**Background**

Households with hard floors and rugs want daily cleaning without supervision. The product is a robot vacuum and mop: it sweeps, vacuums and wipes in one pass, and finds its way by a map. The buyer is a plastics moulder that assembles by hand. It has no unscrewing moulds and buys in motors, sensors and cells. It plans 100,000 robots a year.

**Goals**

- Suction of at least 4,500 Pa.
- Two hours on a charge at the lowest power level.
- Room for at least 0.3 litres of dust and 0.25 litres of water.
- Reach dirt 40 mm beyond the body's edge, along walls and in corners.
- Travel at 0.25 m/s or more, and cross door sills 10 mm high.
- Map rooms in the dark, also under beds.
- The owner empties and fills it, and clears hair from everything that turns on the floor, without tools.

**Constraints**

- It must turn on the spot between chair legs, so everything stiff stays within a circle of 380 mm. Height is at most 105 mm.
- Mass is at most 4 kg with the tank empty.
- Rated 14.4 V and 40 W.
- It charges on the buyer's existing dock, which gives 19 V and 0.6 A through two contacts. They stand 89 mm apart, 56.5 mm behind the robot's foremost face and 11.2 mm above the floor.
- It must stop at stairs. From the front, a push of 6 N must be enough for it to notice an obstacle.
- No water may drip while it is parked.
- It works indoors among dust, hair and damp, on hard floors and short carpet.

# The design

**What the floor asks of it**

At about 3.6 kg the robot weighs 3.6 × 9.81 = 35 N. I allow a drag of 0.3 of that, 10.6 N, for carpet, roller and wet cloth. The hardest moment for a wheel is a sill. With a wheel of 34 mm radius carrying half the weight, a 10 mm edge asks for 17.6 N × 24.1 mm = 0.42 N·m. A full tank adds 3 N, which makes these 11.5 N and 0.46 N·m.

**A round body with its wheels on the diameter**

A square that turns inside 380 mm has sides of 269 mm and covers 722 cm²; a full circle covers 1,134 cm². So the body is round, 342 mm across, with two driven wheels on its diameter and a caster in front.

Bin, fan and tank need the rear, so the battery goes in front. Moved from 84 mm ahead of the axle to 100 mm behind it, the 205 g pack would shift the centre of mass back by 0.205 × 184 / 3.6 = 10 mm, and the robot would sit on its mop. Even in front it is not enough. Three steel plates over the caster add 0.23 kg and move the centre forward by 0.23 × 115 / 3.6 = 7 mm. I estimate that it then lies only 1 mm ahead of the axle with a full tank. A tail roller, 1.2 mm off the floor, catches the rest.

A camera would keep the top at 79 mm but is blind under a bed at night. A bought laser scanner in a turret raises the height to 95 mm, which the limit allows.

**Wheels that follow the floor**

Fixed wheels would lose grip whenever the belly rides on an edge. Each wheel hangs on an arm that drops 22 degrees about a pivot 65 mm ahead, about 25 mm. Its tension spring gives 0.45 N/mm × 42 mm = 19 N. On a lever of 34.5 mm that presses the tyre down with 19 × 34.5 / 65 = 10 N, plus some of the arm's weight. More force would lift the robot off its arm stops when the tank is out.

The motor gives 6 mN·m at 4,750 rpm. Three spur stages of 56:1, at 75% efficiency, make 0.25 N·m and 85 rpm: 0.30 m/s, and 14.7 N at both tyres against 11.5 N. At stall the motor gives 22 mN·m. If friction in the gears then leaves 57% of it, the peak is near 0.7 N·m, above the 0.46 N·m of the sill. At that peak the last gear pair carries 0.7 / 0.0168 = 42 N on teeth 4.2 mm wide. Whether the PA6 pinion bears that isn't shown; the bending of its teeth must be worked out before the moulds.

Acetal gears run against PA6 in greased PBT-GF30 cases. A sintered bush, 8 mm in bore and 8 mm long, reaches into the wheel and takes its load 6 mm from the tyre's middle.

**Roller, air and dust**

The main roller lies between the wheels. Fixed, it would dig into carpet or hang over hollows. Its housing therefore swings about a pivot 60 mm ahead, which gives the roller 5 mm of float. A rubber bellows joins the moving outlet to the bin.

I allow 0.06 N·m for the roller. At about 1,030 rpm that is 6.5 W; through 9.6:1 at 80% the motor has to give 8 W, and draws 13 W for it. The core is ABS with TPE blades moulded on and bought bristle rows.

The bought blower is rated 5,000 Pa on 12 W. The bin's inside is about 454 cm³; filter space takes 61 and the lid's grip 25, which leaves about 0.37 litres before small ribs.

The side brush turns at about 170 rpm through 33:1. The 0.03 N·m I allow asks its 1.5 W motor for 0.03 / (33 × 0.7) = 1.3 mN·m, or 0.8 W.

**Water that stays in**

A gravity drip needs a valve that opens and shuts on dirty water. I seal the tank instead, and a small pump pushes air in. Duckbill valves in the four outlets open at 2 kPa, while 17 mm of water gives only 0.17 kPa. Air that warms by 6 K in a tank shut tight would add 2 kPa and could open them. So it leaves through a 2 mm hole in the tank's cover, with a watertight membrane glued beneath. Cloth, plate and tank turn up 30 degrees in front, to ride over sills.

**Seeing, touching and stopping**

Four infrared sensors look down along the rim, two in front and one at each side. The foremost two see a stair 33 mm before the trailing caster reaches it. The bumper slides 4 mm on two light springs and works two microswitches; a glancing blow swings it about its front post.

**How the pieces are made**

At 100,000 a year nearly every structural piece is injection moulded. PC-ABS makes the body, wheels and frames; PC the tank, bin and windows. Walls are drafted 0.6 degrees, and edges where mould halves shut on each other lean 3.5 degrees. Screws in plastic form their own threads, so no mould needs to unscrew.

Tyres and side brush are TPE moulded round their hard parts. The weights are stamped from 3 mm galvanised steel, and the charging pads from brass, then nickel plated. The caster's stem is cold headed. Silicone and rubber seals are pressed, foam and felt are die cut.

Motors, blower, scanner, pump, obstacle sensors, switches and the pack of four 18650 cells are bought.

**Leads, assembly and service**

The main board lies over the battery, with sockets at its edges. The left wheel's lead has a loop so that its arm can drop. Leads to the top have loops too, and are plugged in while the top is held above the chassis. An air hose runs from the pump to a nozzle in the tank bay's ceiling.

The chassis takes caster, pads and floor sensors first, then wheel arms, roller housing, side drive, duct, fan and pump, and then the weights and board. Bumper, bin and top follow, and eight screws from below close the body. Roller, guard, side brush, battery and tank go in last.

The owner lifts out the bin, presses a pedal to draw the tank, unlatches the guard to free the roller, and pulls off side brush and caster. The battery hatch has four screws.

**Check against the brief**

- Suction 4,500 Pa: the blower is rated 5,000 Pa; what is left after the seals is to be tested, as so small a blower makes up for little leakage.
- Two hours: to be tested. 14.4 V × 2.6 Ah = 37 Wh allows 18.7 W on average, and the roller at its full 0.9 A takes 13 W of that. Scanner, pump and board take another 5 W, which would leave 0.7 W for blower, wheels and side brush: too little. So the lowest level must keep these three and the roller to 13.7 W together. I expect it on hard floors only. If they draw more, the pack needs cells of higher capacity.
- Dust 0.3 litres: met, at least 0.35. Water 0.25 litres: met, 0.32.
- Reach 40 mm: met toward corners at the right front, about 48. Missed along walls: there the brush sweeps only 8 mm past the robot's widest point, so the robot must drive that close, with the wall on its right. Tufts 40 − 8 = 32 mm longer would run under the right wheel, so I ask the buyer whether this will do.
- Speed 0.25 m/s: met, 0.30. Even if the motor's 5,500 rpm is its unloaded speed and falls in a straight line to stall, about 0.28 is left against 11.5 N.
- Sill 10 mm: to be tested. The torque suffices, but a wheel square to the edge needs a friction of about 1 without a run-up, and the caster's domed fork, 4.4 mm off the floor, must first slide up the edge. I don't count on such grip, so the controller must take sills with a run-up and at a slant, one wheel after the other. If that fails, the wheels must grow.
- Mapping in the dark: met by the laser scanner.
- Service without tools: met for bin, tank, roller and side brush. The caster pulls out and the tail roller comes off with the tank, but both turn on pressed pins, so hair has to be picked out round them. Missed for the driven wheels: hair can be picked off them from below, but they come out only with a screwdriver and the body open. Is picking enough for the buyer? Wheels that pull off by hand need room that the roller housing takes.
- Circle 380 mm: met. The body is 342 mm, and the brush's arms pass 178 mm from the centre. Height 105 mm: met, 95.
- Mass 4 kg: met, 3.6.
- 14.4 V: met. 40 W: not shown. A blower of 40 W would leave nothing for the rest, so I take one of 12 W. The roller adds 13 W, and wheels and side brush, with motors as efficient as the roller's, about (11.5 × 0.30 / 0.75 + 0.8) × 13 / 8 = 9 W. I allow 5 W for scanner, pump and board: 12 + 13 + 9 + 5 = 39 W. One watt to spare is less than these guesses can be out, so the draw must be measured, and the roller slowed if it passes 40 W. The blower's maker must confirm 5,000 Pa on 12 W. At like efficiency it moves only 12 / 40 = 0.3 of the air, so pick-up must be tested with it.
- Dock: met, with pads of 19 × 18 mm at the given places.
- Stairs: to be tested. At 0.30 m/s the 33 mm leave 0.11 s to stop, and only 0.05 s just after reversing, while the caster still points forward. So the controller keeps to half speed for the first 100 mm after reversing, twelve times the caster's trail, in which it swings round. That doubles the time to 0.1 s.
- Push of 6 N: the springs take 4.1 N at full travel; with the switches, and at the bumper's ends, it is to be tested.
- No dripping: to be tested. The valves hold ten times the water's head. Air that warms by 6 K swells by at most 320 × 6 / 293 = 6.6 ml. Over ten minutes that is 0.7 ml a minute, and the membrane passes 5 at 1 kPa, half of what opens the valves. It must also be tested with the pump running, when it may let only little air out.
- Dust, hair, damp and short carpet: to be tested.
- 100,000 a year: the moulded pieces suit it; cost is not worked out.

Three more points stay open. The balance with a full tank is thin: it must be weighed on the first robot, and the steel over the caster made heavier if the centre of mass lies behind the axle. The wheel springs press almost as hard as the lightest wheel load, so that load must be weighed too, with the tank out, and softer springs fitted if the arms leave their stops. The cloth cannot lift, so the owner must take the tank out before carpets are cleaned. Rugs then need supervision: does the buyer accept that, or must I work out a lift for the cloth?

**Walls, wheels and cloth**

A longer reach along walls, driven wheels that pull off by hand and a lift for the cloth are not in the model that follows. The buyer's answers on them must come before the moulds.

design.py (build123d, millimetres) builds the pieces and their assembly, and ends with product, the parts list, where each made piece names the folder of its shop programs. Its other words: bodies: what moves as one, the first standing still; joins: how the copies of a body hold; joints: a tree, each at 0 in the pose drawn; stops: copies that meet at the end of a range; couples: gears, screws, belts and cables; followers: pushed along until they touch; rolls: how it runs on the floor; springs: their two ends; cables: drawn only; order: each copy with the way it comes from, and how far; show: about six seconds of the product at work; along: threaded on before the wire is fixed; bends: pressed aside as the other moves; limbs: a latch, tab or flap that bends as part of its piece; yearly: how many are made in a year; spec: the ratings, loads, sizes and flows of such a product; drives: what moves each axis. Part 1 of 4:

FILE: design.py
"""Round robot vacuum and mop with a laser scanner. Forward is -y, the robot's left is +x."""

import math
from functools import cache

from build123d import *


# ---- Body
BODY_R = 171
WALL = 3
DRAFT = 0.6
SHUT_OFF = 3.5  # lean of the edges along which the halves of a mould shut on each other
COVE, SMALL_COVE, RIB_COVE = 1.4, 1, 0.6  # inside corners: of the chassis's walls, of walls of 2, and at the roots of ribs
SIDES = (1, -1)
BELLY_Z = 10
FLOOR_Z = BELLY_Z + WALL
BELLY_R = 146.7  # the belly's front edge
RAMP_Y, RAMP_R, RAMP_SLOPE = 30, 153, 13  # climbing ramp: its centre, where it starts, degrees
FACET_X, FACET_SLOPE = 137.5, 14
SHELF_Z = 19.3
SHELF_TOP = SHELF_Z + WALL
SKIRT_Y = 10.5  # where the fixed side wall begins, behind the bumper
BAY_X, BAY_Y, BAY_Z = 139.8, 64.8, 27.5  # the tank's bay
REAR_Z = BAY_Z + WALL
STEP_Y = BAY_Y - 2.8
DECK_Z = 71.2
DECK_TOP = DECK_Z + WALL
COVER_Z, COVER_R, COVER_Y = 75.5, 168, 1.5  # cover and lid stand back from the bumper by more than its travel
TOP_Z = COVER_Z + 3.25
TOWER_Z = 50  # seat of the screws that close the body
TOWERS = [(62, -39.6, 4.3), (149.5, 11, 4.3), (-149.5, 11, 4.3), (54, -139.3, 3.5), (-54, -139.3, 3.5)]
REAR_TOWERS = [(69, 145.5, 3.5), (-35, 155.5, 3.5), (-115, 112, 3.5)]
COVER_SCREWS = [(0, -138), (112, -90), (-112, -90), (43.5, 26), (-43.5, 26), (92.5, 26), (-92.5, 26)]  # four of them beside the hinges
VENT_Y, VENT_LENGTH, VENT_Z, VENT_PITCH, VENT_ROWS = 54, 38, 41, 4.5, 6
PARTITION_Z = 54
LABEL = (-47, 52, -63, -18)
SHELF_BAYS = [(-8.5, 8.5), (23, 29), (31, 68), (82, 88), (-29, -23), (-58, -54), (-68, -60), (-88, -82)]  # between the ribs behind the bumper's strip, degrees

# ---- Thread-forming screws: diameter, length, head, head height, pilot hole, clearance hole, boss
LARGE = dict(d=2.9, length=9.5, head=5.5, high=2.4, pilot=2.3, clear=3.3, boss=6)
SMALL = dict(d=2.2, length=6.5, head=4.2, high=1.8, pilot=1.7, clear=2.6, boss=4.4)
TINY = dict(d=1.7, length=10, head=3.2, high=1.4, pilot=1.3)

# ---- Bumper
BUMP = 4  # travel
FRONT_R, FLANGE_R, FRONT_Y = 160.2, 166.4, 2.8  # the chassis's front wall and flange, and their centre
GUIDE_SLOPE = 25  # of the flanks along which a glancing blow swings the bumper's end
BUMPER_IN, BUMPER_WALL, BUMPER_END = 168.2, 2.2, 5.5
STRIP_Z, STRIP_TOP, STRIP_IN, STRIP_OUT = 16.5, 19, 151, 167.9
RIB_Z, RIB_R = SHELF_TOP + 0.3, 162.2
STRIP_SCREW_R, STRIP_SCREW_ANGLES = 164, (4.2, 39, -39, 66.6, -66.6, 83.5, -83.5)
WINDOW_Z, FRONT_WINDOW, SIDE_WINDOW, SIDE_WINDOW_ANGLE = 51, (72, 32), (36, 30), -77
BUMPER_SPRING_X, BUMPER_SPRING_Z, BUMPER_SPRING_SEAT, BUMPER_SPRING_FITTED = 64, 29, -145, 9
FINGER_X, FINGER_Y = 85, -141.7  # the ribs that work the switches
BUMPER_SWITCH, SWITCH_HOLE_X = (75.5, -132.4, 67), 3.25

# ---- Cliff and obstacle sensors
CLIFF_R, CLIFF_ANGLES = 150.5, (14.3, -14.3, 75, -75)
CLIFF_L, CLIFF_W, POD_Z, POD_TOP, CLIFF_TOP = 22, 7, STRIP_Z, 25, 30  # the pods pass over what the bumper passes over
CLIFF_BOARD, CLIFF_BOARD_Z, CLIFF_BOARD_IN = (14.6, 20.5, 0.8), POD_Z + 3.5, 2.25
BAFFLE_T, BAFFLE_TONGUE, BAFFLE_TOP = 1, 3.5, CLIFF_BOARD_Z + 4.5
SENSOR_TOP, FRONT_SENSOR, SIDE_SENSOR = 60, (48, 14, 17), (24, 12, 14)
FRONT_SENSOR_R, SIDE_SENSOR_R = 148, 152

# ---- Battery, charging pads, caster
HATCH = (-68, 99, -103, -68)
HATCH_SEAT, HATCH_SCREWS = 15, [(x, -103) for x in (-64, -19, 19, 92.5)]
HATCH_TONGUES, TONGUE_W, TONGUE_REACH = (-25, 5, 35, 65), 12, 2  # they hold the hatch's rear edge
HATCH_GATE, HATCH_GATE_W = (HATCH_TONGUES[1], HATCH[3] + TONGUE_REACH - 0.8), 6  # on top of a tongue, whose window takes the vestige
PACK, PACK_AT = (133, 19.5, 38), (14, -84.5, 12.2)  # four 18650 cells, two above two
PACK_ROOF = PACK_AT[2] + PACK[2] + 1.5
PACK_SOCKET, PACK_SOCKET_SIZE = (90, PACK_AT[1]), (5.2, 10)  # its plug is reached through the hatch
PAD_X, PAD_Y, PAD_L, PAD_W, PAD_T = 44.5, -114.5, 19, 18, 0.5
PAD_Z, LAND_Z = 11.2, 13
PAD_FOOT, PAD_FOOT_Z, PAD_SCREW = 17.5, 21.5, 14
CASTER_Y, SOCKET_R, SOCKET_Z = -121.5, 23.3, 31
CASTER_R, CASTER_W, CASTER_TRAIL, FORK_R, FORK_ROOF = 12, 19, 8.5, 22.3, 25.5
STEM_D, STEM_RING_Z = 4, 39.1
CASTER_PIN, TAIL_PIN = dict(d=3, length=28, knurl=3.4), dict(d=2, length=16, knurl=3.2)
WEIGHT, WEIGHT_Y, WEIGHT_Z, WEIGHT_PLATES = (110, 30, 3), -115.5, 43, 3  # they balance the fan and the full tank
WEIGHT_SCREWS = [(s * 17, -110) for s in SIDES]

# ---- Wheels. Places in the gear cases are (y, z); heights count from a case's floor.
WHEEL_R, TYRE_W, TRACK, RIM_R, TREAD_BLOCKS = 34, 17.5, 221.5, 29, 20
WELL_IN, WELL_OUT, WELL_STEP_X = 100.3, 136, 123
WELL_FRONT, WELL_STEP_Y, WELL_REAR = -39, 22.5, 42.5
ARM_X, ARM_PIVOT, ARM_DROP, TRUNNION_R = 122, (-65, 30), 22, 3.5
CASE_FLOOR, CASE_DEPTH, CASE_WALL = 2, 9.5, 1.5
PINION, FIRST, SECOND, OUTPUT = 12, 46, 50, 42  # teeth; every small gear has 12
MODULES, SHIFT = (0.5, 0.6, 0.8), 0.3
AXLE, WHEEL_MOTOR = (0, WHEEL_R), (-50, 47)
ARM_SCREWS = [(-58, 34.5), (-22, 24), (-2, 54)]
# Motors' faces: shaft, the flat on it, centring boss and its height, the screws' radius and thread
SMALL_FACE = dict(shaft=2, flat=0.6, boss=6.4, proud=1.5, screws=8.5, thread=2)  # sizes 320 and 370
LARGE_FACE = dict(shaft=2.3, flat=0.75, boss=10, proud=2, screws=8, thread=2.5)  # size 385
SPRING_X, SPRING_Z, SPRING_FRONT, SPRING_REAR = 126.8, 64.5, -66, 27
FRAME_FRONT, FRAME_Z, FRAME_TOP, FRAME_WALL = -72, SHELF_TOP, 70.8, 2
FRAME_SCREWS, FRAME_EAR_Z = [(106, -79), (110, 49.5), (130, 49.5)], 28
DROP_SWITCH = (108, -44.7, 21.6)

# ---- Main roller
ROLLER_X, ROLLER_Y, ROLLER_Z = -7.5, 18, 20
CORE_R, CORE_HALF, BRISTLE_R, CHAMBER_R = 12, 76, 19.95, 21.5
GUARD_HALF, GUARD_FRONT, GUARD_REAR, GUARD_Z, BASE_Z = 89, -5.5, 60.7, 4, 9
MOUTH_HALF, MOUTH_FRONT, MOUTH_REAR, CROSS_RIB_X, LATCH_X = 80, 2.5, 33.5, 38, 41.5
HOUSING_PIVOT, HOUSING_ARMS, HOUSING_FLOAT, CLAMP_SCREW = (-42, 21), (-60, 22), 4.8, 10
CLAMP_Z = HOUSING_PIVOT[1] + 2.3
THROAT_HALF, THROAT_Z, THROAT_HIGH, THROAT_END = 32, 44, 18, 48
BEAD, BEAD_L, CUFF_L, CUFF_STRETCH, LIP_SQUEEZE = 1.2, 1.1, 2.5, 0.6, 1.2  # the bellows' hold on the outlet and its seal on the bin
ROLLER_CASE_X, ROLLER_MOTOR, IDLER, ROLLER_GEAR = 83.5, (-18, 36), 34, 30
ROLLER_CASE_FIX, ROLLER_CASE_SCREWS = [(12, 44), (-6, 23.5)], [(-26, 31), (22.7, 33), (4, 51.5)]
BLADE_DROP, BLADE_SLOPE, BLADE_T = 8, 4, 1.5
BLADE_FOOT, BLADE_SEAT = (-1.4, 3.5), 1.2  # the foot's reach to either side of the blade, and its depth in the core

# ---- Side brush
BRUSH, BRUSH_ANGLES = (-102, -99.5), (51, 171, 291)
HUB_R, ARM_REACH, TUFT_REACH, DISH_R, DISH_Z = 13.5, 36, 78, 38, 17.5
SIDE_WHEEL, SIDE_OUTPUT, SIDE_FLOOR, SIDE_COVER = 40, 36, 24.6, 39
SIDE_SCREWS, SIDE_LUG_Z = [(-116, -85), (-78, -83)], 37.3

# ---- Bin, fan, tank and mop
BIN, BIN_CORNER, BIN_TOP, BIN_WALL = (-101.8, 48, 65.4, 148), 44, 73.5, 2  # it holds 0.35 l beside its filter
CATCHES, CATCH_HALF, CATCH_Z = [(-75, BIN[2], -1), (35, BIN[2], -1), (-15, BIN[3], 1)], 7, 63.5  # the bin lid's, and the way along y that each faces
GRIP, GRIP_SIZE = (-33, 106), (40, 40, 13)
INLET, FLAP_Z, STUD_Z, STUD_PITCH = (60, 15), 55, 59, 22
FAN, FAN_Z, FAN_EAR_R, FAN_EAR_ANGLES, FAN_EAR_Z = (97, 90), 44, 38, (-12, 112, 245), 49
DUCT_X, DUCT_MOUTH_X, DUCT_HALF, DUCT_TOP, DUCT_SCREWS = 51.2, 66, 21, 42, [(100, 116.5), (116, 70), (71, 133)]
OUTLET_Y, OUTLET_Z, OUTLET_SIZE = (BIN[2] + BIN[3]) / 2, 51.5, (70, 30)
OUTLET_RAMP = (1.8, 2.5)  # depth and height of the lead-ins on the bin's outlet
TANK_X, TANK_Y, TANK_R, TANK_Z, TANK_TOP, TANK_WALL = 136, 65.4, 169.5, 6, 25.3, 2  # it holds 0.32 l
TANK_LATCH_X, TANK_LATCH_ROOT, TANK_BARB_Y, TANK_BARB, PEDAL_Z, LATCH_STOP_Z = -62, 118, 140, 2, 16, 9
LEDGE_Y, HANGER_HALF, HANGER_Y = (70, 94), 10, (158, 166.6)  # the tank hangs on two ledges in front and a hook behind
FILLER, AIR_PORT, BLEED = (98, 98), (38.5, 156.5), (20, 110)
BLEED_MEMBRANE = (7, 0.3)  # diameter and thickness
VALVE = dict(flange=4.6, thick=0.6, body=3, length=4.4)  # duckbill
DRIPS = [(x, 84) for x in (-96, -32, 32, 96)]
CLIPS, CLIP_Z = [(-118, 82, -1), (118, 82, -1), (-38, 138, 1), (38, 138, 1)], 15  # the mop plate's hooks and the way along y that each faces
CLOTH_X, CLOTH_Y, CLOTH_R, NOTCH_Y = 143.5, 61.3, 167, 152  # as it lies flat
MOP_Z = 3
MOP_BEND_Y, MOP_BEND_R, MOP_RAMP = 78, 12, 30  # cloth, plate and tank turn up in front, to ride over sills
TAIL_Y, TAIL_Z, TAIL_R, TAIL_W = 159.5, 6.2, 5, 8
TAPES, TAPE_SIZE = [(-62, 108), (62, 108)], (80, 25)
PUMP, PUMP_SCREW, PUMP_Z, SPEAKER, REED, MAGNET = (3, 158), 22, 36, (-121.4, 83), (-107, 105), (-96.1, 105)

# ---- Top: scanner, lid, boards
TURRET_Y, TURRET_R, COLLAR_Z, HEIGHT = -28, 38, 81.5, 95
CAP_POST_R, CAP_POST_ANGLES = 33.8, (90, 210, 330)
SCANNER_Z, SCANNER_EAR_R, SCANNER_EAR_ANGLES, SCANNER_MOTOR_X = 64, 40, (0, 115, 215), -46
BELT_Z, HEAD_PULLEY_R, MOTOR_PULLEY_R = 67.5, 26, 5
LID_Y, LID_GAP, LID_OPEN = 32, 1.2, 100
LID_SKIN, LID_MAGNET = 2.2, (0, 159)
MAIN_SWITCH, MAIN_SWITCH_Z = (-138, 66), 70.5  # in a cup under the lid
HINGE, HINGE_X, HINGE_HALF, HINGE_R = (22, 73.4), 68, 16, 2
KEY_X, KEY_Y, KEY_R = 12, -102, 7.5
BUTTON_BOARD, BUTTON_BOARD_Z, BUTTON_SCREW_X = (62, 22, 1), 68.5, 27
BOARD_AT, BOARD = (7, -98, 58.5), (130, 68, 1.6)
BOARD_SCREWS = [(-50, -76), (64, -76), (-12, -126), (12, -126)]
SOCKETS = {  # on the main board: series, the edge that it stands at, and where along it
    "battery": ("VH", "+x", -6.5), "dock": ("PH", "-y", -7), "left wheel": ("PH", "+x", 9.5), "right wheel": ("PH", "-x", 9.5),
    "roller": ("PH", "+y", 25), "side brush": ("PH", "-x", -4), "fan": ("XH", "+y", 40), "pump": ("ZH", "+y", -33),
    "scanner": ("GH", "+y", -21), "speaker": ("SH", "+y", -49), "front sensor": ("SH", "-y", -29), "side sensor": ("GH", "-x", -22.6), "keys": ("GH", "-y", 16),
    "cliff 1": ("GH", "-y", 28), "cliff 2": ("GH", "-y", -40), "cliff 3": ("GH", "+x", -18.6), "cliff 4": ("GH", "-x", -13.6),
    "left drop": ("GH", "+y", 58), "right drop": ("GH", "+y", -58), "left bump": ("GH", "-y", 38), "right bump": ("GH", "-y", -50), "bin": ("GH", "+y", -41),
    "main switch": ("GH", "+y", 50.5),
}


# ---------------------------------------------------------------- sketches and features
def polar(radius, angle, centre=(0, 0)):
    return centre[0] + radius * math.cos(math.radians(angle)), centre[1] + radius * math.sin(math.radians(angle))


def ahead(radius, angle):
    """A place in plan, so many degrees to the left of straight ahead."""
    return polar(radius, angle - 90)


def bearing_of(a, b):
    return math.degrees(math.atan2(b[1] - a[1], b[0] - a[0]))


def between(a, to_a, b, to_b, side):
    """The place at two given distances from a and b, left (1) or right (-1) of the line from a to b."""
    span = math.dist(a, b)
    return polar(to_a, bearing_of(a, b) + side * math.degrees(math.acos((to_a**2 + span**2 - to_b**2) / (2 * to_a * span))), a)


def facing_up(wire):
    face = Face(wire)
    return face if face.normal_at().Z > 0 else -face


def outline(*corners):
    """A polygon; a third number rounds that corner."""
    wire = Wire.make_polygon([c[:2] for c in corners])
    face = facing_up(wire)
    for x, y, *radius in corners:
        if radius and radius[0] > 0:
            face = face.fillet_2d(radius[0], [face.vertices().sort_by_distance((x, y, 0))[0]])
    return face


def rect(x0, x1, y0, y1, r=0):
    return outline((x0, y0, r), (x1, y0, r), (x1, y1, r), (x0, y1, r))


def centred(x, y, length, width, r=0):
    return rect(x - length / 2, x + length / 2, y - width / 2, y + width / 2, r)


def disc(x, y, r):
    return Face(Wire.make_circle(r, Plane((x, y, 0))))


def hexagon(flats):
    return outline(*[polar(flats / math.sqrt(3), 60 * k) for k in range(6)])


def wrap(*circles, grow=0):
    """The outline of a band laid anticlockwise round circles (x, y, r); it passes inside those of negative radius."""
    circles = [(x, y, r + grow) for x, y, r in circles]
    pairs = list(zip(circles, circles[1:] + circles[:1]))
    normals = [bearing_of(a, b) - math.degrees(math.acos(round((a[2] - b[2]) / math.dist(a[:2], b[:2]), 12))) for a, b in pairs]
    edges = []
    for k, (a, b) in enumerate(pairs):
        sweep = (normals[k] - normals[k - 1]) % 360 - 360 * (a[2] < 0)
        edges.append(Edge.make_three_point_arc(*[polar(a[2], normals[k] - sweep * f, a) for f in (1, 0.5, 0)]))
        ends = polar(a[2], normals[k], a), polar(b[2], normals[k], b)
        if math.dist(*ends) > 1e-6:
            edges.append(Edge.make_line(*ends))
    return facing_up(Wire(edges))


def hull(*circles, grow=0):
    """The same round those circles that the band touches."""
    furthest = lambda a: max(circles, key=lambda c: c[0] * math.cos(a) + c[1] * math.sin(a) + c[2])
    return wrap(*dict.fromkeys(furthest(math.radians(a)) for a in range(360)), grow=grow)


def obround(length, width):
    return wrap(((width - length) / 2, 0, width / 2), ((length - width) / 2, 0, width / 2))


def prism(sketch, z0, z1, draft=None, on=Plane.XY):
    """The sketch extruded from z0 to z1. It narrows on its way by the draft (widens, if negative); up to 3 mm it needs none."""
    draft = (DRAFT if abs(z1 - z0) > 3 else 0) if draft is None else draft
    solids = []
    for face in [f for s in (sketch if isinstance(sketch, list) else [sketch]) for f in s.faces()]:
        solid = Solid.extrude(face.moved(Pos(0, 0, z0)), (0, 0, z1 - z0))
        if draft:
            walls = [f for f in solid.faces() if abs(f.normal_at().Z) < 0.5]
            solid = solid.draft(walls, Plane((0, 0, z0), z_dir=(0, 0, z1 - z0)), draft)
        solids.append(solid.moved(on.location))
    return solids


def pad(*args, **kwargs):
    add(prism(*args, **kwargs))


def pocket(*args, **kwargs):
    add(prism(*args, **kwargs), mode=Mode.SUBTRACT)


def trim(*args, **kwargs):
    add(prism(*args, **kwargs), mode=Mode.INTERSECT)


def lathe(*corners, at=(0, 0)):
    """A solid of revolution about an upright axis, from its (radius, z) outline."""
    return Solid.revolve(outline(*corners).moved(Plane.XZ.location), 360, Axis.Z).moved(Pos(*at, 0))


def level_edges(shape, z):
    """The edges that lie flat at this height."""
    return [e for e in shape.edges() if all(abs((e @ k).Z - z) < 1e-4 for k in (0, 0.4, 1))]


def domed(sketch, z0, z1, radius):
    """A drafted prism with the edges of its far end rounded."""
    return [solid.fillet(radius, level_edges(solid, z1)) for solid in prism(sketch, z0, z1)]


def blunted(solid, open_z, radius):
    """A block with all its edges rounded but those of its open end."""
    rim = level_edges(solid, open_z)
    return solid.fillet(radius, [e for e in solid.edges() if e not in rim])


def footed(walls, floor, radius):
    """Walls that stand on a floor at this height, or hang from it, with a fillet round their roots."""
    box = Compound(walls).bounding_box()
    into = math.copysign(1, floor - box.center().Z)
    level = floor + 0.02 * into
    plate = prism(centred(box.center().X, box.center().Y, box.size.X + 10, box.size.Y + 10), level, level + 10 * into, 0)[0]
    whole = plate.fuse(*walls)
    roots = [e for e in level_edges(whole, level) if abs((e @ 0.5).X - box.center().X) < box.size.X / 2 + 1 and abs((e @ 0.5).Y - box.center().Y) < box.size.Y / 2 + 1]
    return list((whole.fillet(radius, roots) - plate).solids())


def discs(places, diameter):
    return [disc(p[0], p[1], diameter / 2) for p in places]


def bosses(places, screw, root, tip, depth=None):
    """Screw bosses from root to tip, with their pilot holes."""
    way = math.copysign(1, tip - root)
    depth = depth or min(abs(tip - root), 10 * screw["pilot"])
    pad(discs(places, screw["boss"]), tip, root, -DRAFT)
    pocket(discs(places, screw["pilot"]), tip, tip - way * depth, 0)


def both(sketch):
    """A sketch and its mirror image, left and right."""
    return [sketch, facing_up(sketch.mirror(Plane.YZ).outer_wire())]


def placed(sketch, radius, angle):
    """A sketch set on a circle round the body's centre, its -y side outward."""
    return sketch.moved(Pos(*ahead(radius, angle), 0) * Rot(0, 0, angle))


ACROSS = Plane.YZ  # sketches in (y, z), extruded along x
LENGTHWISE = Plane((0, 0, 0), x_dir=(1, 0, 0), z_dir=(0, -1, 0))  # sketches in (x, z), extruded forward


def gear(teeth, module, shift=0):
    """Involute spur teeth of 20 degrees, one of them on +x, each thinned by a tenth of the module."""
    pressure = math.radians(20)
    pitch = module * teeth / 2
    base, tip, root = pitch * math.cos(pressure), pitch + module * (1 + shift), pitch - module * (1.25 - shift)
    involute = lambda a: math.tan(a) - a
    thick = module * (math.pi / 2 + 2 * shift * math.tan(pressure) - 0.1)
    half = lambda r: math.degrees(thick / (2 * pitch) + involute(pressure) - involute(math.acos(min(1, base / r))))
    start = max(base, root)
    flank = (start, start + 0.4 * (tip - start), tip)
    edges = []
    for k in range(teeth):
        at, step = 360 * k / teeth, 360 / teeth
        up, down = [[polar(r, at + way * half(r)) for r in flank] for way in (-1, 1)]
        edges += [Edge.make_three_point_arc(*up), Edge.make_line(up[2], down[2]), Edge.make_three_point_arc(*down[::-1])]
        gap = [down[0], polar(start, at + step - half(start))]
        if root < start - 0.1:
            gap[1:1] = [polar(root, at + half(start)), polar(root, at + step - half(start))]
        edges += [Edge.make_line(p, q) for p, q in zip(gap, gap[1:])]
    return facing_up(Wire(edges))


def centres(wheel_teeth, module, other=PINION):
    return module * (wheel_teeth + other) / 2


def meshed(place, turn, teeth, other_place, other_teeth):
    """The angle at which a gear stands in mesh with one that is already set."""
    line = bearing_of(place, other_place)
    return line + 180 - (180 - (line - turn) * teeth) / other_teeth


# ---- Gear trains: the places of the axes, worked out from the teeth
WHEEL_SECOND = polar(centres(OUTPUT, MODULES[2]), 158, AXLE)
WHEEL_FIRST = between(WHEEL_MOTOR, centres(FIRST, MODULES[0]), WHEEL_SECOND, centres(SECOND, MODULES[1]), -1)
ROLLER_AXIS = (ROLLER_Y, ROLLER_Z)
ROLLER_FIRST = polar(centres(FIRST, MODULES[0]), 12, ROLLER_MOTOR)
ROLLER_IDLER = between(ROLLER_FIRST, centres(IDLER, MODULES[1]), ROLLER_AXIS, centres(IDLER, MODULES[1], ROLLER_GEAR), 1)
SIDE_LOWER = polar(centres(SIDE_OUTPUT, MODULES[0]), 10, BRUSH)
SIDE_UPPER = polar(centres(SIDE_WHEEL, MODULES[0]), -60, SIDE_LOWER)
SIDE_MOTOR = polar(centres(SIDE_WHEEL, MODULES[0]), -50, SIDE_UPPER)


def motor_screws(motor, first_gear, face=SMALL_FACE):
    return [polar(face["screws"], bearing_of(motor, first_gear) + way * 90, motor) for way in SIDES]


STRIP_SCREWS = [ahead(STRIP_SCREW_R, a) for a in STRIP_SCREW_ANGLES]
FAN_EARS = [polar(FAN_EAR_R, a, FAN) for a in FAN_EAR_ANGLES]
SCANNER_EARS = [polar(SCANNER_EAR_R, a, (0, TURRET_Y)) for a in SCANNER_EAR_ANGLES]
CAP_POSTS = [polar(CAP_POST_R, a, (0, TURRET_Y)) for a in CAP_POST_ANGLES]
SENSOR_EARS = [polar(way * (size[0] / 2 + 5), angle, ahead(r, angle)) for size, r, angle in ((FRONT_SENSOR, FRONT_SENSOR_R, 0), (SIDE_SENSOR, SIDE_SENSOR_R, SIDE_WINDOW_ANGLE)) for way in SIDES]
CLAMP_SCREWS = [(x + way * CLAMP_SCREW, HOUSING_PIVOT[0]) for x in HOUSING_ARMS for way in SIDES]
PAD_SCREWS = [(s * (PAD_X + way * PAD_SCREW), PAD_Y) for s in SIDES for way in SIDES]
PUMP_SCREWS = [(PUMP[0] + s * PUMP_SCREW, PUMP[1]) for s in SIDES]
BUTTON_SCREWS = [(s * BUTTON_SCREW_X, KEY_Y) for s in SIDES]
SWITCH_SCREWS = [(s * (BUMPER_SWITCH[0] + SWITCH_HOLE_X), BUMPER_SWITCH[1]) for s in SIDES]
KEYS = [(s * KEY_X, KEY_Y) for s in SIDES]


# ---------------------------------------------------------------- chassis
def under_belly(lift):
    """All that lies below the belly's skin, or below its inside if lifted by a wall."""
    z = BELLY_Z + lift
    ramp = lathe((0, -5), (0, z), (RAMP_R, z, 60), (RAMP_R + 70, z + 70 * math.tan(math.radians(RAMP_SLOPE))), (RAMP_R + 70, -5), at=(0, RAMP_Y))
    rise = 50 * math.tan(math.radians(FACET_SLOPE))
    facets = prism(both(outline((FACET_X - 10, z - rise / 5), (FACET_X + 50, z + rise), (FACET_X + 50, 0), (FACET_X - 10, 0))), -110, 70, 0, LENGTHWISE)
    rim = lathe((159 - 1.2 * lift, 4), (175 - 1.2 * lift, 28), (180, 28), (180, 4))
    return [ramp, *facets, rim]


def dish(lift):
    """The hollow in the belly in which the side brush turns."""
    z = DISH_Z + lift
    return lathe((0, 5), (0, z), (21 + lift / 4, z, 12), (DISH_R + 12 + lift / 4, z - 12), (DISH_R + 12 + lift / 4, 5), at=BRUSH) & prism(rect(-160, HATCH[0] - 2 + lift, -160, -56 + lift), 4, 25)[0]


def hatch_plan(grow=0):
    x0, x1, y0, y1 = HATCH
    return rect(x0 - grow, x1 + grow, y0 - grow, y1 + grow, 5 + grow) + discs(HATCH_SCREWS, 7.4 + 2 * grow)


def tongue_windows():
    """Through these the mould forms the ledges on which the hatch's tongues lie."""
    return prism([rect(x - TONGUE_W / 2 - 0.5, x + TONGUE_W / 2 + 0.5, HATCH[3] - 0.8, HATCH[3] + TONGUE_REACH + 0.55) for x in HATCH_TONGUES], FLOOR_Z, HATCH_SEAT + 4, -SHUT_OFF)


def land_plan(grow=0):
    """The flat beside the caster that carries a charging pad."""
    return outline((26.5 - grow, -102), (26.5 - grow, -139), (63 + grow, -126), (61 + grow, -102))


def wheel_opening():
    return outline((WELL_IN, WELL_FRONT, 1.5), (WELL_OUT, WELL_FRONT, 5), (WELL_OUT, WELL_STEP_Y, 4), (WELL_STEP_X, WELL_STEP_Y, 1.5), (WELL_STEP_X, WELL_REAR, 2), (WELL_IN, WELL_REAR, 1.5))


def roller_opening():
    return prism(rect(ROLLER_X - GUARD_HALF - 0.8, ROLLER_X + GUARD_HALF + 0.8, GUARD_FRONT - 1.2, STEP_Y - 0.2, 6), FLOOR_Z + COVE + 0.1, 3, -SHUT_OFF)


def ledge_windows():
    """Through these the mould forms the tops of the ledges that carry the tank."""
    return prism(both(rect(TANK_X - 0.3, BAY_X + 0.5, LEDGE_Y[0] - 1.2, LEDGE_Y[1] + 1.2)), REAR_Z + 0.1, SHELF_TOP, SHUT_OFF)


def hanger_notch():
    return rect(-HANGER_HALF - 0.6, HANGER_HALF + 0.6, HANGER_Y[1] - 0.4, 175)


def at_catches(shape):
    """A shape at each catch of the bin's lid; its +y points away from the bin's wall."""
    return [shape.moved(Pos(x, y, 0) * Rot(0, 0, 90 - 90 * way)) for x, y, way in CATCHES]


def frame_plan(grow=0):
    return rect(WELL_IN - grow, WELL_OUT + grow, FRAME_FRONT - grow, WELL_REAR + grow, 1.5 + grow)


def bin_plan(grow=0):
    x0, x1, y0, y1 = BIN
    r = 3 + grow
    return outline((x0 - grow, y0 - grow, r), (x1 + grow, y0 - grow, r), (x1 + grow, y1 + grow, r), (x0 - grow, y1 + grow, BIN_CORNER + grow))


def saddle(pivot, radius, foot, top):
    """The side view of a rib with a U-shaped seat for a trunnion."""
    y, z = pivot
    half = radius + 0.1
    return outline((y - half - 2.7, foot), (y + half + 2.7, foot), (y + half + 2.3, top), (y - half - 2.3, top)) - wrap((y, z, half), (y, z + 10, half + 0.15))


def upright(side_view, x0, x1, foot, top, draft=DRAFT):
    """A rib between x0 and x1, drafted, with the given side view."""
    return prism(side_view, x0 - 1, x1 + 1, 0, ACROSS)[0] & prism(rect(x0, x1, -200, 200), top + 0.01, foot - 0.01, -draft)[0]


def chassis_fittings():
    """Saddles, switch pockets, ribs and screw bosses."""
    x, y, z = DROP_SWITCH
    pockets = lambda length, width, dy=0: both(centred(x, y + dy, length, width))
    with BuildPart(mode=Mode.PRIVATE) as fittings:
        pad(pockets(16, 9), FLOOR_Z - 0.5, z + 1.3)
        pocket(pockets(13, 6), z - 1.5, z + 1.4)
        pocket(pockets(12, 3.4), z + 1, FLOOR_Z - 0.6)
        pocket(pockets(2.4, 4, -3), z + 1.4, FLOOR_Z + 1)
        y0, z0 = ARM_PIVOT
        seat = wrap((y0, z0, TRUNNION_R + 0.1), (y0, z0 + 10, TRUNNION_R + 0.25))
        buttressed = outline((y0 - 6.8, FLOOR_Z - 0.5), (y0 + 14.5, FLOOR_Z - 0.5), (y0 + 7.8, 33.5), (y0 - 6.5, 33.5)) - seat  # takes the wheel's push
        add([upright(buttressed, *sorted((s * 116.5, s * 119.5)), FLOOR_Z - 0.5, 33.5) for s in SIDES])
        add([upright(saddle(ARM_PIVOT, TRUNNION_R, SHELF_TOP - 0.5, 33.5), *sorted((s * 135.6, s * 137.8)), SHELF_TOP - 0.5, 33.5) for s in SIDES])
        add([upright(saddle(HOUSING_PIVOT, 2.2, FLOOR_Z - 0.5, CLAMP_Z), *sorted((x + s * 1.7, x + s * 3.9)), FLOOR_Z - 0.5, CLAMP_Z) for x in HOUSING_ARMS for s in SIDES])
        partition = outline((-80, -9), (-80, -64, 4.2), (80, -64, 4.2), (80, -36), (77.2, -36), (77.2, -61.2, COVE + 0.2), (-77.2, -61.2, COVE + 0.2), (-77.2, -9))  # keeps the roller's dust from the board
        add(footed(prism(partition, FLOOR_Z - 0.5, PARTITION_Z), FLOOR_Z, COVE))
        ribs = prism([centred(x, -35.5, 2, 54) for x in (-40, -24, -8, 6)], FLOOR_Z - 0.5, FLOOR_Z + 9) + prism([centred(0, y, 157, 2) for y in (-52, -30)], FLOOR_Z - 0.5, FLOOR_Z + 3)
        add(footed(ribs, FLOOR_Z, RIB_COVE))
        web = (centred(0, -67.5, 4, 9) - both(centred(3, -67.5, 4, 7.2, RIB_COVE))).face()  # between the battery's hump and the partition
        pad([web.moved(Pos(x, 0, 0)) for x in (-40, -10, 20, 50)], HATCH_SEAT + 1, PACK_ROOF - 6)
        pad([centred(x, -64.8, 2.1, 3) for x in (-40, -10, 20, 50)], FLOOR_Z - 0.5, HATCH_SEAT + 1.1, 0)
        pad([centred(x, BIN[3] + 10, 2, 16) & disc(0, 0, 165) for x in (-50, 46)], REAR_Z - 0.5, REAR_Z + 5)
        bosses([(s * x, y) for x, y in FRAME_SCREWS for s in SIDES], LARGE, FLOOR_Z - 0.1, FRAME_EAR_Z, 8)
        bosses(SIDE_SCREWS, LARGE, FLOOR_Z - 0.1, SIDE_LUG_Z, 9)
        bosses(CLAMP_SCREWS, SMALL, FLOOR_Z - 0.1, CLAMP_Z, 10)
        pad(discs(HATCH_SCREWS, SMALL["boss"]), HATCH_SEAT + 7.5, HATCH_SEAT + 0.1, -DRAFT)
        pad(discs(PAD_SCREWS, SMALL["boss"]), PAD_FOOT_Z, LAND_Z + 2, -DRAFT)
        bosses(BOARD_SCREWS[:2], SMALL, PACK_ROOF + 2, BOARD_AT[2], 5.6)
        bosses(BOARD_SCREWS[2:], SMALL, SOCKET_Z + 2, BOARD_AT[2])
        bosses(WEIGHT_SCREWS, LARGE, SOCKET_Z + 2, WEIGHT_Z, 8)
        pad([centred(x, WEIGHT_Y - 10, 2, 14) for x in (-7.5, 7.5)], WEIGHT_Z, SOCKET_Z + 2, -DRAFT)
        bosses(DUCT_SCREWS, SMALL, REAR_Z - 0.1, DUCT_TOP - 2)
        bosses(PUMP_SCREWS, SMALL, REAR_Z - 0.1, PUMP_Z)
        add(dish(0.5), mode=Mode.SUBTRACT)
    return fittings.part


def make_chassis():
    front = rect(-200, 200, -200, SKIRT_Y) - both(outline((158, 5.6), (166.6, SKIRT_Y), (166.6, 12), (158, 12)))  # a wall runs on from the front wall to the skirt
    behind = outline((146, -2), (175, 14.5), (175, 200), (-175, 200), (-175, 14.5), (-146, -2))
    inside = outline((143.5, -0.5), (155.4, 6.3), (166.3, 13), (175, 13), (175, 200), (-175, 200), (-175, 13), (-166.3, 13), (-155.4, 6.3), (-143.5, -0.5))
    pack_x, pack_y, _ = PACK_AT
    niche = lambda grow: rect(pack_x, PACK_SOCKET[0] + 3.4 + grow, pack_y - 7 - grow, pack_y + 7 + grow, 1.5 + grow)  # for the battery's plug and lead
    bay = lambda grow: centred(pack_x, pack_y, PACK[0] + 1.4 + 2 * grow, PACK[1] + 1.4 + 2 * grow, 1.5 + grow) + niche(grow)
    bulge = lambda lift, x1: prism(disc(ROLLER_Y, 40.3, 35.5 - lift), ROLLER_X + GUARD_HALF - 3, x1, 0, ACROSS)[0] & prism(rect(0, 200, -20, 60), 0, 11.5 + lift, 0)[0]

    with BuildPart(mode=Mode.PRIVATE) as room:
        pad(disc(0, 0, BELLY_R - WALL) + (disc(0, 0, BODY_R - WALL) & inside), REAR_Z + 1, 8)
        add(under_belly(WALL), mode=Mode.SUBTRACT)
        fillet([e for e in room.edges() if (e @ 0.5).Y < -1 and (e @ 0.5).Z < SHELF_Z and math.hypot((e @ 0.5).X, (e @ 0.5).Y) > BELLY_R - WALL - 0.3], COVE)
        low_walls = prism([a - b for a, b in zip(both(frame_plan(FRAME_WALL + 0.5)), both(frame_plan(-0.3)))], 9, FRAME_Z)  # under the wheel frames
        add(footed(low_walls, FLOOR_Z, SMALL_COVE), mode=Mode.SUBTRACT)
        add(dish(WALL), mode=Mode.SUBTRACT)
        add(footed(prism(rect(-BAY_X - WALL, BAY_X + WALL, STEP_Y, 200), 4, REAR_Z + 2), FLOOR_Z, COVE), mode=Mode.SUBTRACT)
        pocket(hatch_plan(2.5), 9, HATCH_SEAT + 2.5)
        pocket(both(land_plan(2.5)), 9, LAND_Z + 2.5)
        pocket([disc(x, y, r + 2) for x, y, r in TOWERS[1:3]] + [disc(0, CASTER_Y, SOCKET_R + 1.9)], 9, REAR_Z + 2)
        add(footed(prism(disc(*TOWERS[0][:2], TOWERS[0][2] + 2), 9, REAR_Z + 2), FLOOR_Z, SMALL_COVE), mode=Mode.SUBTRACT)

    with BuildPart() as chassis:
        # the tub
        pad(disc(0, 0, BELLY_R + 0.1) + (disc(0, 0, BODY_R) & behind), REAR_Z, 5)
        pocket(front, SHELF_TOP, REAR_Z + 1, -SHUT_OFF)
        add(under_belly(0), mode=Mode.SUBTRACT)
        pad((disc(0, FRONT_Y, FLANGE_R) & rect(-200, 200, -200, SKIRT_Y - 1)) - disc(0, 0, BELLY_R - 1.5), SHELF_Z, SHELF_TOP)
        add(room.part, mode=Mode.SUBTRACT)
        add(bulge(0, WELL_IN + 1))
        add(bulge(WALL, WELL_IN - FRAME_WALL - 0.5), mode=Mode.SUBTRACT)

        # front wall behind the bumper, with gaps for the sensors and switches
        front_wall = prism(disc(0, FRONT_Y, FRONT_R) - disc(0, FRONT_Y, FRONT_R - 2.7), SHELF_TOP - 0.1, DECK_Z)
        add(footed(front_wall, SHELF_TOP, 1.2)[0] & prism(rect(-200, 200, -200, SKIRT_Y - 3.5), SHELF_TOP - 0.1, DECK_Z)[0])
        pocket([placed(centred(0, 0, 68, 30), 155, 0), placed(centred(0, 0, 44, 24), 155, SIDE_WINDOW_ANGLE)], 41, DECK_Z + 1, -DRAFT)
        pocket([placed(centred(0, 0, 40, 14), 157, s * 63) for s in SIDES], 41, DECK_Z + 1, -DRAFT)  # the leads' way round the wheel frames
        pocket(both(rect(64, 92, -150, -120)), 62, DECK_Z + 1, -DRAFT)
        pad(both(rect(BUMPER_SPRING_X - 6, BUMPER_SPRING_X + 4, BUMPER_SPRING_SEAT, BUMPER_SPRING_SEAT + 3)), SHELF_TOP, 34)
        pad([disc(s * BUMPER_SPRING_X, BUMPER_SPRING_Z, 2.2) for s in SIDES], -BUMPER_SPRING_SEAT - 1, -BUMPER_SPRING_SEAT + 3, 1, LENGTHWISE)

        # humps over the battery, the caster and the screws that close the body
        add(footed(prism(bay(WALL), HATCH_SEAT + 1, PACK_ROOF + WALL), HATCH_SEAT + 2.5, COVE))
        pad(disc(0, CASTER_Y, SOCKET_R + 1.75), SHELF_TOP - 1, SOCKET_Z + WALL)
        pad(disc(0, CASTER_Y, 4.4), SOCKET_Z + 1, STEM_RING_Z - 0.1)
        pad([disc(x, y, r + 1.95) for x, y, r in TOWERS], SHELF_TOP - 1, TOWER_Z + WALL)
        pad([centred(0, 3.5, 9.2, 7).moved(Pos(x, y, 0) * Rot(0, 0, bearing_of((0, FRONT_Y), (x, y)) - 90)) for x, y, _ in TOWERS[3:]], SHELF_TOP - 1, TOWER_Z + WALL)
        add(footed(prism([disc(x, y, r + 2) for x, y, r in REAR_TOWERS], REAR_Z - 1, TOWER_Z + WALL), REAR_Z, RIB_COVE))
        pad(disc(*BRUSH, 17), SHELF_Z - 0.5, SHELF_TOP)
        sector = lambda a, b: outline((0, 0), ahead(200, a), ahead(200, b))
        pocket([(disc(0, 0, STRIP_IN) - disc(0, 0, BELLY_R + 0.6)) & sector(*bay_angles) for bay_angles in SHELF_BAYS], SHELF_Z - 0.1, SHELF_Z + 0.8)
        pad([placed(obround(CLIFF_L + 3.2, CLIFF_W + 3.2), CLIFF_R, a) for a in CLIFF_ANGLES], SHELF_Z + 1, POD_Z)
        pad([placed(obround(CLIFF_L + 3.2, CLIFF_W + 3.2), CLIFF_R, a) for a in CLIFF_ANGLES], SHELF_Z + 1, POD_TOP)

        # recesses in the belly
        add(dish(0), mode=Mode.SUBTRACT)
        pad(disc(*BRUSH, HUB_R + 2.3), SHELF_Z + 0.2, 14.8)
        add(domed(disc(*BRUSH, HUB_R + 0.8), 14, SHELF_Z, SMALL_COVE), mode=Mode.SUBTRACT)
        pocket(both(land_plan()), 9, LAND_Z)
        pad(both(centred(PAD_X, PAD_Y, 27, 22, 2.5)), LAND_Z + 0.5, PAD_Z + 0.6)
        pocket(hatch_plan(0.35), 9, HATCH_SEAT)
        add(domed(bay(0), HATCH_SEAT - 1, PACK_ROOF, SMALL_COVE), mode=Mode.SUBTRACT)
        add(domed(disc(0, CASTER_Y, SOCKET_R), 9, SOCKET_Z, COVE), mode=Mode.SUBTRACT)
        pocket(rect(*LABEL, 2), 9, BELLY_Z + 0.3)
        add(domed(rect(-BAY_X, BAY_X, BAY_Y, 200, 2), 4, BAY_Z, COVE), mode=Mode.SUBTRACT)
        pocket([disc(*t) for t in TOWERS], 9, TOWER_Z)
        pocket([disc(*t) for t in REAR_TOWERS], BAY_Z - 1, TOWER_Z)

        # openings
        pocket(both(wheel_opening()), FRAME_Z + 0.1, 3, -DRAFT)
        add(roller_opening() + ledge_windows() + tongue_windows(), mode=Mode.SUBTRACT)
        pocket([placed(obround(CLIFF_L, CLIFF_W), CLIFF_R, a) for a in CLIFF_ANGLES], POD_TOP, POD_Z - 0.5)
        pocket([placed(centred(0, CLIFF_W / 2, 5, 2.4), CLIFF_R, a) for a in CLIFF_ANGLES], 9, POD_Z + 2)  # notches to pry the windows out
        pocket(both(centred(PAD_X, PAD_Y, PAD_L + 0.4, PAD_W + 0.4, 0.3)), PAD_Z, LAND_Z + 6, -DRAFT)
        pocket(discs(TOWERS + REAR_TOWERS, LARGE["clear"]), TOWER_Z - 0.1, TOWER_Z + WALL + 0.1)
        pocket(disc(0, CASTER_Y, STEM_D / 2 + 0.1), SOCKET_Z - 1, STEM_RING_Z, 0)
        pocket(disc(0, CASTER_Y, STEM_D / 2 + 0.7), SOCKET_Z, SOCKET_Z + 1.1, 30)  # leads the stem's ring in
        pocket(disc(*BRUSH, 6.2), SHELF_Z - 0.1, SHELF_TOP + 0.1)
        pocket(centred(*PACK_SOCKET, PACK_SOCKET_SIZE[0] + 0.3, PACK_SOCKET_SIZE[1] + 0.3), PACK_ROOF + WALL + 0.1, PACK_ROOF - 0.1, -DRAFT)
        pocket([disc(*AIR_PORT, 3), centred(TANK_LATCH_X, TANK_BARB_Y - 0.5, 12, 5.8)], BAY_Z - 0.1, REAR_Z + 0.1)
        pocket(disc(*AIR_PORT, 4.9), BAY_Z - 0.1, BAY_Z + WALL / 2)
        (y0, y1), top = LEDGE_Y, TANK_TOP - 0.1
        ledge = outline((y0, SHELF_TOP), (y1, SHELF_TOP), (y1, top - 2.2), (y1 - 6, top), (y0, top))  # its ramp finds the tank's lip
        add([prism(ledge, s * (TANK_X + 0.5), s * (BAY_X + 0.5), 0, ACROSS)[0] for s in SIDES])
        x, y = STRIP_SCREWS[5]
        heel = polar(BUMP / math.cos(math.radians(GUIDE_SLOPE)), 90 + GUIDE_SLOPE, (x, y))
        guides = [g - disc(0, FRONT_Y, FRONT_R + 0.1) for g in both(hull((x, y + 0.25, 2.45), (x + 8, y + 0.25, 2.45), (x + 8, heel[1], 2.45), (*heel, 2.45)))]
        front_x, front_y = STRIP_SCREWS[0]
        front_notch = rect(front_x - 2.45, front_x + 2.45, -175, front_y + BUMP + 2.25, 2)  # the bumper slides in this, and swings about it
        notches = [placed(centred(0, 0, 14, 12, 2), 164, a).moved(Pos(0, BUMP / 2, 0)) - disc(0, FRONT_Y, FRONT_R + 0.1) for a in STRIP_SCREW_ANGLES[1:5]]
        pocket([*guides, front_notch, *notches], SHELF_Z - 0.1, SHELF_TOP + 1.3)

        # the bin's well and the lip that locates the top shell
        well = footed(prism(bin_plan(3) - bin_plan(0.3), REAR_Z - 0.1, DECK_Z), REAR_Z, COVE)[0]
        add(well - prism([rect(-200, 200, 0, BIN[2] - 3.05), centred(*REED, 4.2, 17)], REAR_Z - 1, REAR_Z + 2))
        pad(rect(ROLLER_X - THROAT_HALF - 9, ROLLER_X + THROAT_HALF + 9, STEP_Y, STEP_Y + 2), REAR_Z, THROAT_Z + 17)  # seat of the bellows
        pocket(rect(ROLLER_X - THROAT_HALF - 4, ROLLER_X + THROAT_HALF + 4, 58, 68), REAR_Z + 0.5, DECK_Z + 1, -DRAFT)
        pocket(centred(BIN[1] + 2, OUTLET_Y, 8, OUTLET_SIZE[0] + 9), REAR_Z, DECK_Z + 1, -DRAFT)
        pocket(at_catches(rect(-CATCH_HALF - 0.6, CATCH_HALF + 0.6, -1, 5)), CATCH_Z - 7, DECK_Z + 1, -DRAFT)
        lip = disc(0, 0, BODY_R - WALL - 0.25) - disc(0, 0, BODY_R - WALL - 1.7)
        pad([lip & rect(x0, x1, 100, 200) for x0, x1 in ((-120, -98), (-62, -12), (12, 120))], REAR_Z, REAR_Z + 2)
        pocket(hanger_notch(), BAY_Z - 0.1, REAR_Z + 0.1, 0)
        pad((disc(*SPEAKER, 16.5) - disc(*SPEAKER, 14.1)) & rect(2 - TANK_X, 0, 0, 200), REAR_Z, REAR_Z + 3)  # open toward the ledge's window

        # the faces on which the wheel arms stop when they drop, and all that stands on the floor
        dropped = outline((0, -6.9), (22, -6.9), (24, -6.5), (34, -6.5), (34, 0), (0, 0)).moved(Pos(*ARM_PIVOT, 0) * Rot(0, 0, -ARM_DROP))
        add([prism(dropped, s * (ARM_X - 2.4), s * (ARM_X + 12), 0, ACROSS)[0] for s in SIDES], mode=Mode.SUBTRACT)
        add(chassis_fittings().solids())
        pilots = ((HATCH_SCREWS, HATCH_SEAT - 0.1, 6.1), (BOARD_SCREWS[:2], BOARD_AT[2], -5.6), (PAD_SCREWS, PAD_FOOT_Z, -6.7))
        add([hole for places, z, depth in pilots for hole in prism(discs(places, SMALL["pilot"]), z, z + depth, 0)], mode=Mode.SUBTRACT)
    return chassis.part


def make_battery_hatch():
    plan = hatch_plan() - disc(0, CASTER_Y, SOCKET_R + 0.1)
    x0, x1, y0, y1 = HATCH
    with BuildPart(mode=Mode.PRIVATE) as hollow:
        pad(rect(x0 + 1.6, x1 - 1.6, y0 + 1.6, y1 - 1.6, 3.5) - discs(HATCH_SCREWS, 7.4) - disc(0, CASTER_Y, SOCKET_R + 1.7), HATCH_SEAT + 0.1, BELLY_Z)
        add(under_belly(PACK_AT[2] - BELLY_Z)[0], mode=Mode.SUBTRACT)
    with BuildPart() as hatch:
        pad(plan, HATCH_SEAT, 9)
        add([under_belly(0)[0], hollow.part], mode=Mode.SUBTRACT)
        pad([rect(x - TONGUE_W / 2, x + TONGUE_W / 2, y1 - 1.2, y1 + TONGUE_REACH, RIB_COVE) for x in HATCH_TONGUES], HATCH_SEAT, FLOOR_Z + 0.1)
        pocket(discs(HATCH_SCREWS, SMALL["head"] + 0.6), 9, HATCH_SEAT - 1.6)
        pocket(discs(HATCH_SCREWS, SMALL["clear"]), HATCH_SEAT - 2, HATCH_SEAT + 0.1)
    return hatch.part


def make_charging_pad():
    """A hat of strip: the face that meets the dock, two legs, and two feet for the screws and the lead."""
    half, t, high, reach = PAD_L / 2, PAD_T, PAD_FOOT_Z - PAD_Z, PAD_FOOT
    side = [(half, 0, 2 * t), (half, high, t), (reach, high, 0), (reach, high + t, 0), (half - t, high + t, 2 * t), (half - t, t, t)]
    with BuildPart() as contact:
        pad(outline(*side, *[(-x, z, r) for x, z, r in reversed(side)]), -PAD_W / 2, PAD_W / 2, 0, LENGTHWISE)
        pocket([disc(s * PAD_SCREW, 0, SMALL["clear"] / 2) for s in SIDES], high - 1, high + 1)
    return contact.part


def make_cliff_window():
    with BuildPart() as window:
        pad(obround(CLIFF_L - 0.1, CLIFF_W - 0.1), CLIFF_TOP, POD_Z + 0.3)
        pad(centred(0, 0, CLIFF_L + 3, 3.4, 0.6), CLIFF_TOP, POD_TOP)
        pocket(obround(CLIFF_L - 2.2, CLIFF_W - 2.2), CLIFF_TOP, POD_Z + 1.5)
        pocket(centred(0, 0, BAFFLE_T + 0.1, BAFFLE_TONGUE + 0.1), POD_Z, POD_Z + 1.6)
    return window.part

def make_cliff_baffle():
    """A black wall between emitter and receiver, from the window's outer face to above both. x is outward, y up; the board stands on its step."""
    tongue, body, board = BAFFLE_TONGUE / 2, CLIFF_W / 2 - 1.25, CLIFF_BOARD[2] - CLIFF_BOARD_IN + 0.05
    foot, floor = POD_Z + 0.3, POD_Z + 1.5
    with BuildPart() as baffle:
        side = [(tongue, foot), (tongue, floor), (body, floor), (body, BAFFLE_TOP), (board, BAFFLE_TOP), (board, CLIFF_BOARD_Z), (-body, CLIFF_BOARD_Z), (-body, floor), (-tongue, floor), (-tongue, foot)]
        pad(outline(*side), -BAFFLE_T / 2, BAFFLE_T / 2)
    return baffle.part


def make_nose_weight():
    with BuildPart() as plate:
        with BuildSketch():
            RectangleRounded(*WEIGHT[:2], 3)
            with Locations([(x, y - WEIGHT_Y) for x, y in WEIGHT_SCREWS]):
                Circle(1.75, mode=Mode.SUBTRACT)
            add([centred(x, -WEIGHT[1] / 2, 6, 2 * (y - WEIGHT_Y + WEIGHT[1] / 2 + 3), 2) for x, y in BOARD_SCREWS[2:]], mode=Mode.SUBTRACT)  # round the board's posts
        extrude(amount=WEIGHT[2])
    return plate.part


def make_cliff_sensor_board():
    with BuildPart() as board:
        with BuildSketch():
            RectangleRounded(*CLIFF_BOARD[:2], 0.5)
        extrude(amount=CLIFF_BOARD[2])
    return board.part


# ---------------------------------------------------------------- bumper
def bumper_radius(z, offset=0):
    return BUMPER_IN + offset + (z - STRIP_Z) * math.tan(math.radians(DRAFT))


def bumper_ring(inner, outer):
    return lathe(*[(bumper_radius(z, r), z) for r, z in ((inner, 25), (outer, 25), (outer, 74), (inner, 74))])


def window_prism(size, grow, reach=175):
    return prism(centred(0, WINDOW_Z, size[0] + 2 * grow, size[1] + 2 * grow, 3 + grow), 160, reach, 0, LENGTHWISE)[0]


def side_window_opening(reach=175):
    # Bevelled, so that a slide can leave it sideways
    sketch = centred(0, WINDOW_Z, SIDE_WINDOW[0] + 0.2, SIDE_WINDOW[1] + 0.2, 3.1)
    return prism(sketch, BUMPER_IN - 1, reach, -14, LENGTHWISE)[0].moved(Rot(0, 0, SIDE_WINDOW_ANGLE))


def ahead_of_seam():
    """The bumper's ends lean with those of the top shell's skirt."""
    return prism(rect(-200, 200, -200, BUMPER_END), STRIP_Z, COVER_Z, -SHUT_OFF)


def make_bumper():
    top = COVER_Z - 0.3
    with BuildPart() as bumper:
        outer = lambda z, r=0: (bumper_radius(z, BUMPER_WALL), z, r)
        add(lathe((BUMPER_IN + 0.1, STRIP_Z), outer(STRIP_Z, 1), outer(top, 1.5), (bumper_radius(top), top), (bumper_radius(RIB_Z + 2), RIB_Z + 2, SMALL_COVE), (RIB_R, RIB_Z + 2), (RIB_R, RIB_Z), (BUMPER_IN, RIB_Z, SMALL_COVE)))
        add(ahead_of_seam(), mode=Mode.INTERSECT)
        pocket([disc(0, 0, BUMPER_IN - 0.1) & rect(-200, 200, -8, 20), *both(rect(BUMPER_SPRING_X - 6, BUMPER_SPRING_X + 6.5, BUMPER_SPRING_SEAT - BUMP - 0.5, -140))], RIB_Z - 1, RIB_Z + 3, 0)
        pad(discs(STRIP_SCREWS, SMALL["boss"]), RIB_Z + 0.5, STRIP_TOP)
        pad(discs(STRIP_SCREWS, SMALL["boss"]), RIB_Z + 0.5, RIB_Z + 4)
        pocket(discs(STRIP_SCREWS, SMALL["pilot"]), STRIP_TOP, STRIP_TOP + 6.2, 0)
        within = disc(0, 0, BUMPER_IN + 1.5)
        pad([f & within for f in both(rect(FINGER_X - 1.4, FINGER_X + 1.4, -160, FINGER_Y))], RIB_Z + 1, DECK_Z - 1)
        fillet([e for e in bumper.edges() if abs(abs((e @ 0.5).X) - FINGER_X) < 2 and (e @ 0.5).Y < FINGER_Y - 2 and e.length > 30 and 30 < (e @ 0.5).Z < 60], RIB_COVE)
        seat = BUMPER_SPRING_SEAT - BUMPER_SPRING_FITTED
        pad([f & within for f in both(rect(BUMPER_SPRING_X - 3.5, BUMPER_SPRING_X + 3.5, -165, seat))], RIB_Z + 1, BUMPER_SPRING_Z + 4)
        add([window_prism(FRONT_WINDOW, 0.1), side_window_opening()], mode=Mode.SUBTRACT)
    return bumper.part


def pane(size):
    with BuildPart() as window:
        add(bumper_ring(-0.5, BUMPER_WALL) & window_prism(size, 0))
        add(bumper_ring(-1.3, -0.03) & window_prism(size, 2))
    return window.part


def make_front_window():
    return pane(FRONT_WINDOW)


def make_side_window():
    return pane(SIDE_WINDOW)


def make_bumper_strip():
    ends = outline((150, -8), (175, 6), (175, -200), (-175, -200), (-175, 6), (-150, -8))
    with BuildPart() as strip:
        pad((disc(0, 0, STRIP_OUT) - disc(0, 0, STRIP_IN)) & ends, STRIP_Z, STRIP_TOP)
        pocket([placed(centred(0, 0, 34.5, 18.4, 4), CLIFF_R, a) for a in CLIFF_ANGLES] + [disc(BRUSH[0], BRUSH[1] - 1.5, 20)], STRIP_Z - 0.1, STRIP_TOP + 0.1)
        pocket(discs(STRIP_SCREWS, SMALL["head"] + 0.5), STRIP_Z - 0.1, STRIP_Z + 1.2)
        pocket(discs(STRIP_SCREWS, SMALL["clear"]), STRIP_Z + 1, STRIP_TOP + 0.1)
    return strip.part


def coil(outer, wire, length, **_):
    with BuildPart() as spring:
        with BuildSketch():
            Circle(outer / 2)
            Circle(outer / 2 - wire, mode=Mode.SUBTRACT)
        extrude(amount=length)
    return spring.part


BUMPER_SPRING = dict(outer=5.4, wire=0.35, length=BUMPER_SPRING_FITTED, free=14)
WHEEL_SPRING = dict(outer=8, wire=0.9, length=SPRING_REAR - SPRING_FRONT - 3, free=48)


def make_bumper_spring():
    return coil(**BUMPER_SPRING)


def make_wheel_spring():
    return coil(**WHEEL_SPRING)


# ---------------------------------------------------------------- top
ROCKER_CUT = (13.5, 8.5)  # panel cut-out of a 15 x 10.5 rocker switch
LID_MAGNET_Z = TOP_Z - LID_SKIN - 3
DECK_MAGNET_Z = LID_MAGNET_Z - 3.4  # the pair holds the lid shut with about 5 N


def vent_slots():
    return [centred(VENT_Y, VENT_Z + k * VENT_PITCH, VENT_LENGTH, 2.2, 1) for k in range(VENT_ROWS)]


def behind_seam():
    """The skirt's ends lean back from the chassis's step."""
    return prism(rect(-200, 200, SKIRT_Y, 200), SHELF_TOP, COVER_Z + 1, SHUT_OFF)


def deck_front():
    return disc(0, FRONT_Y, FRONT_R - 0.4) & rect(-200, 200, -200, SKIRT_Y + 4)
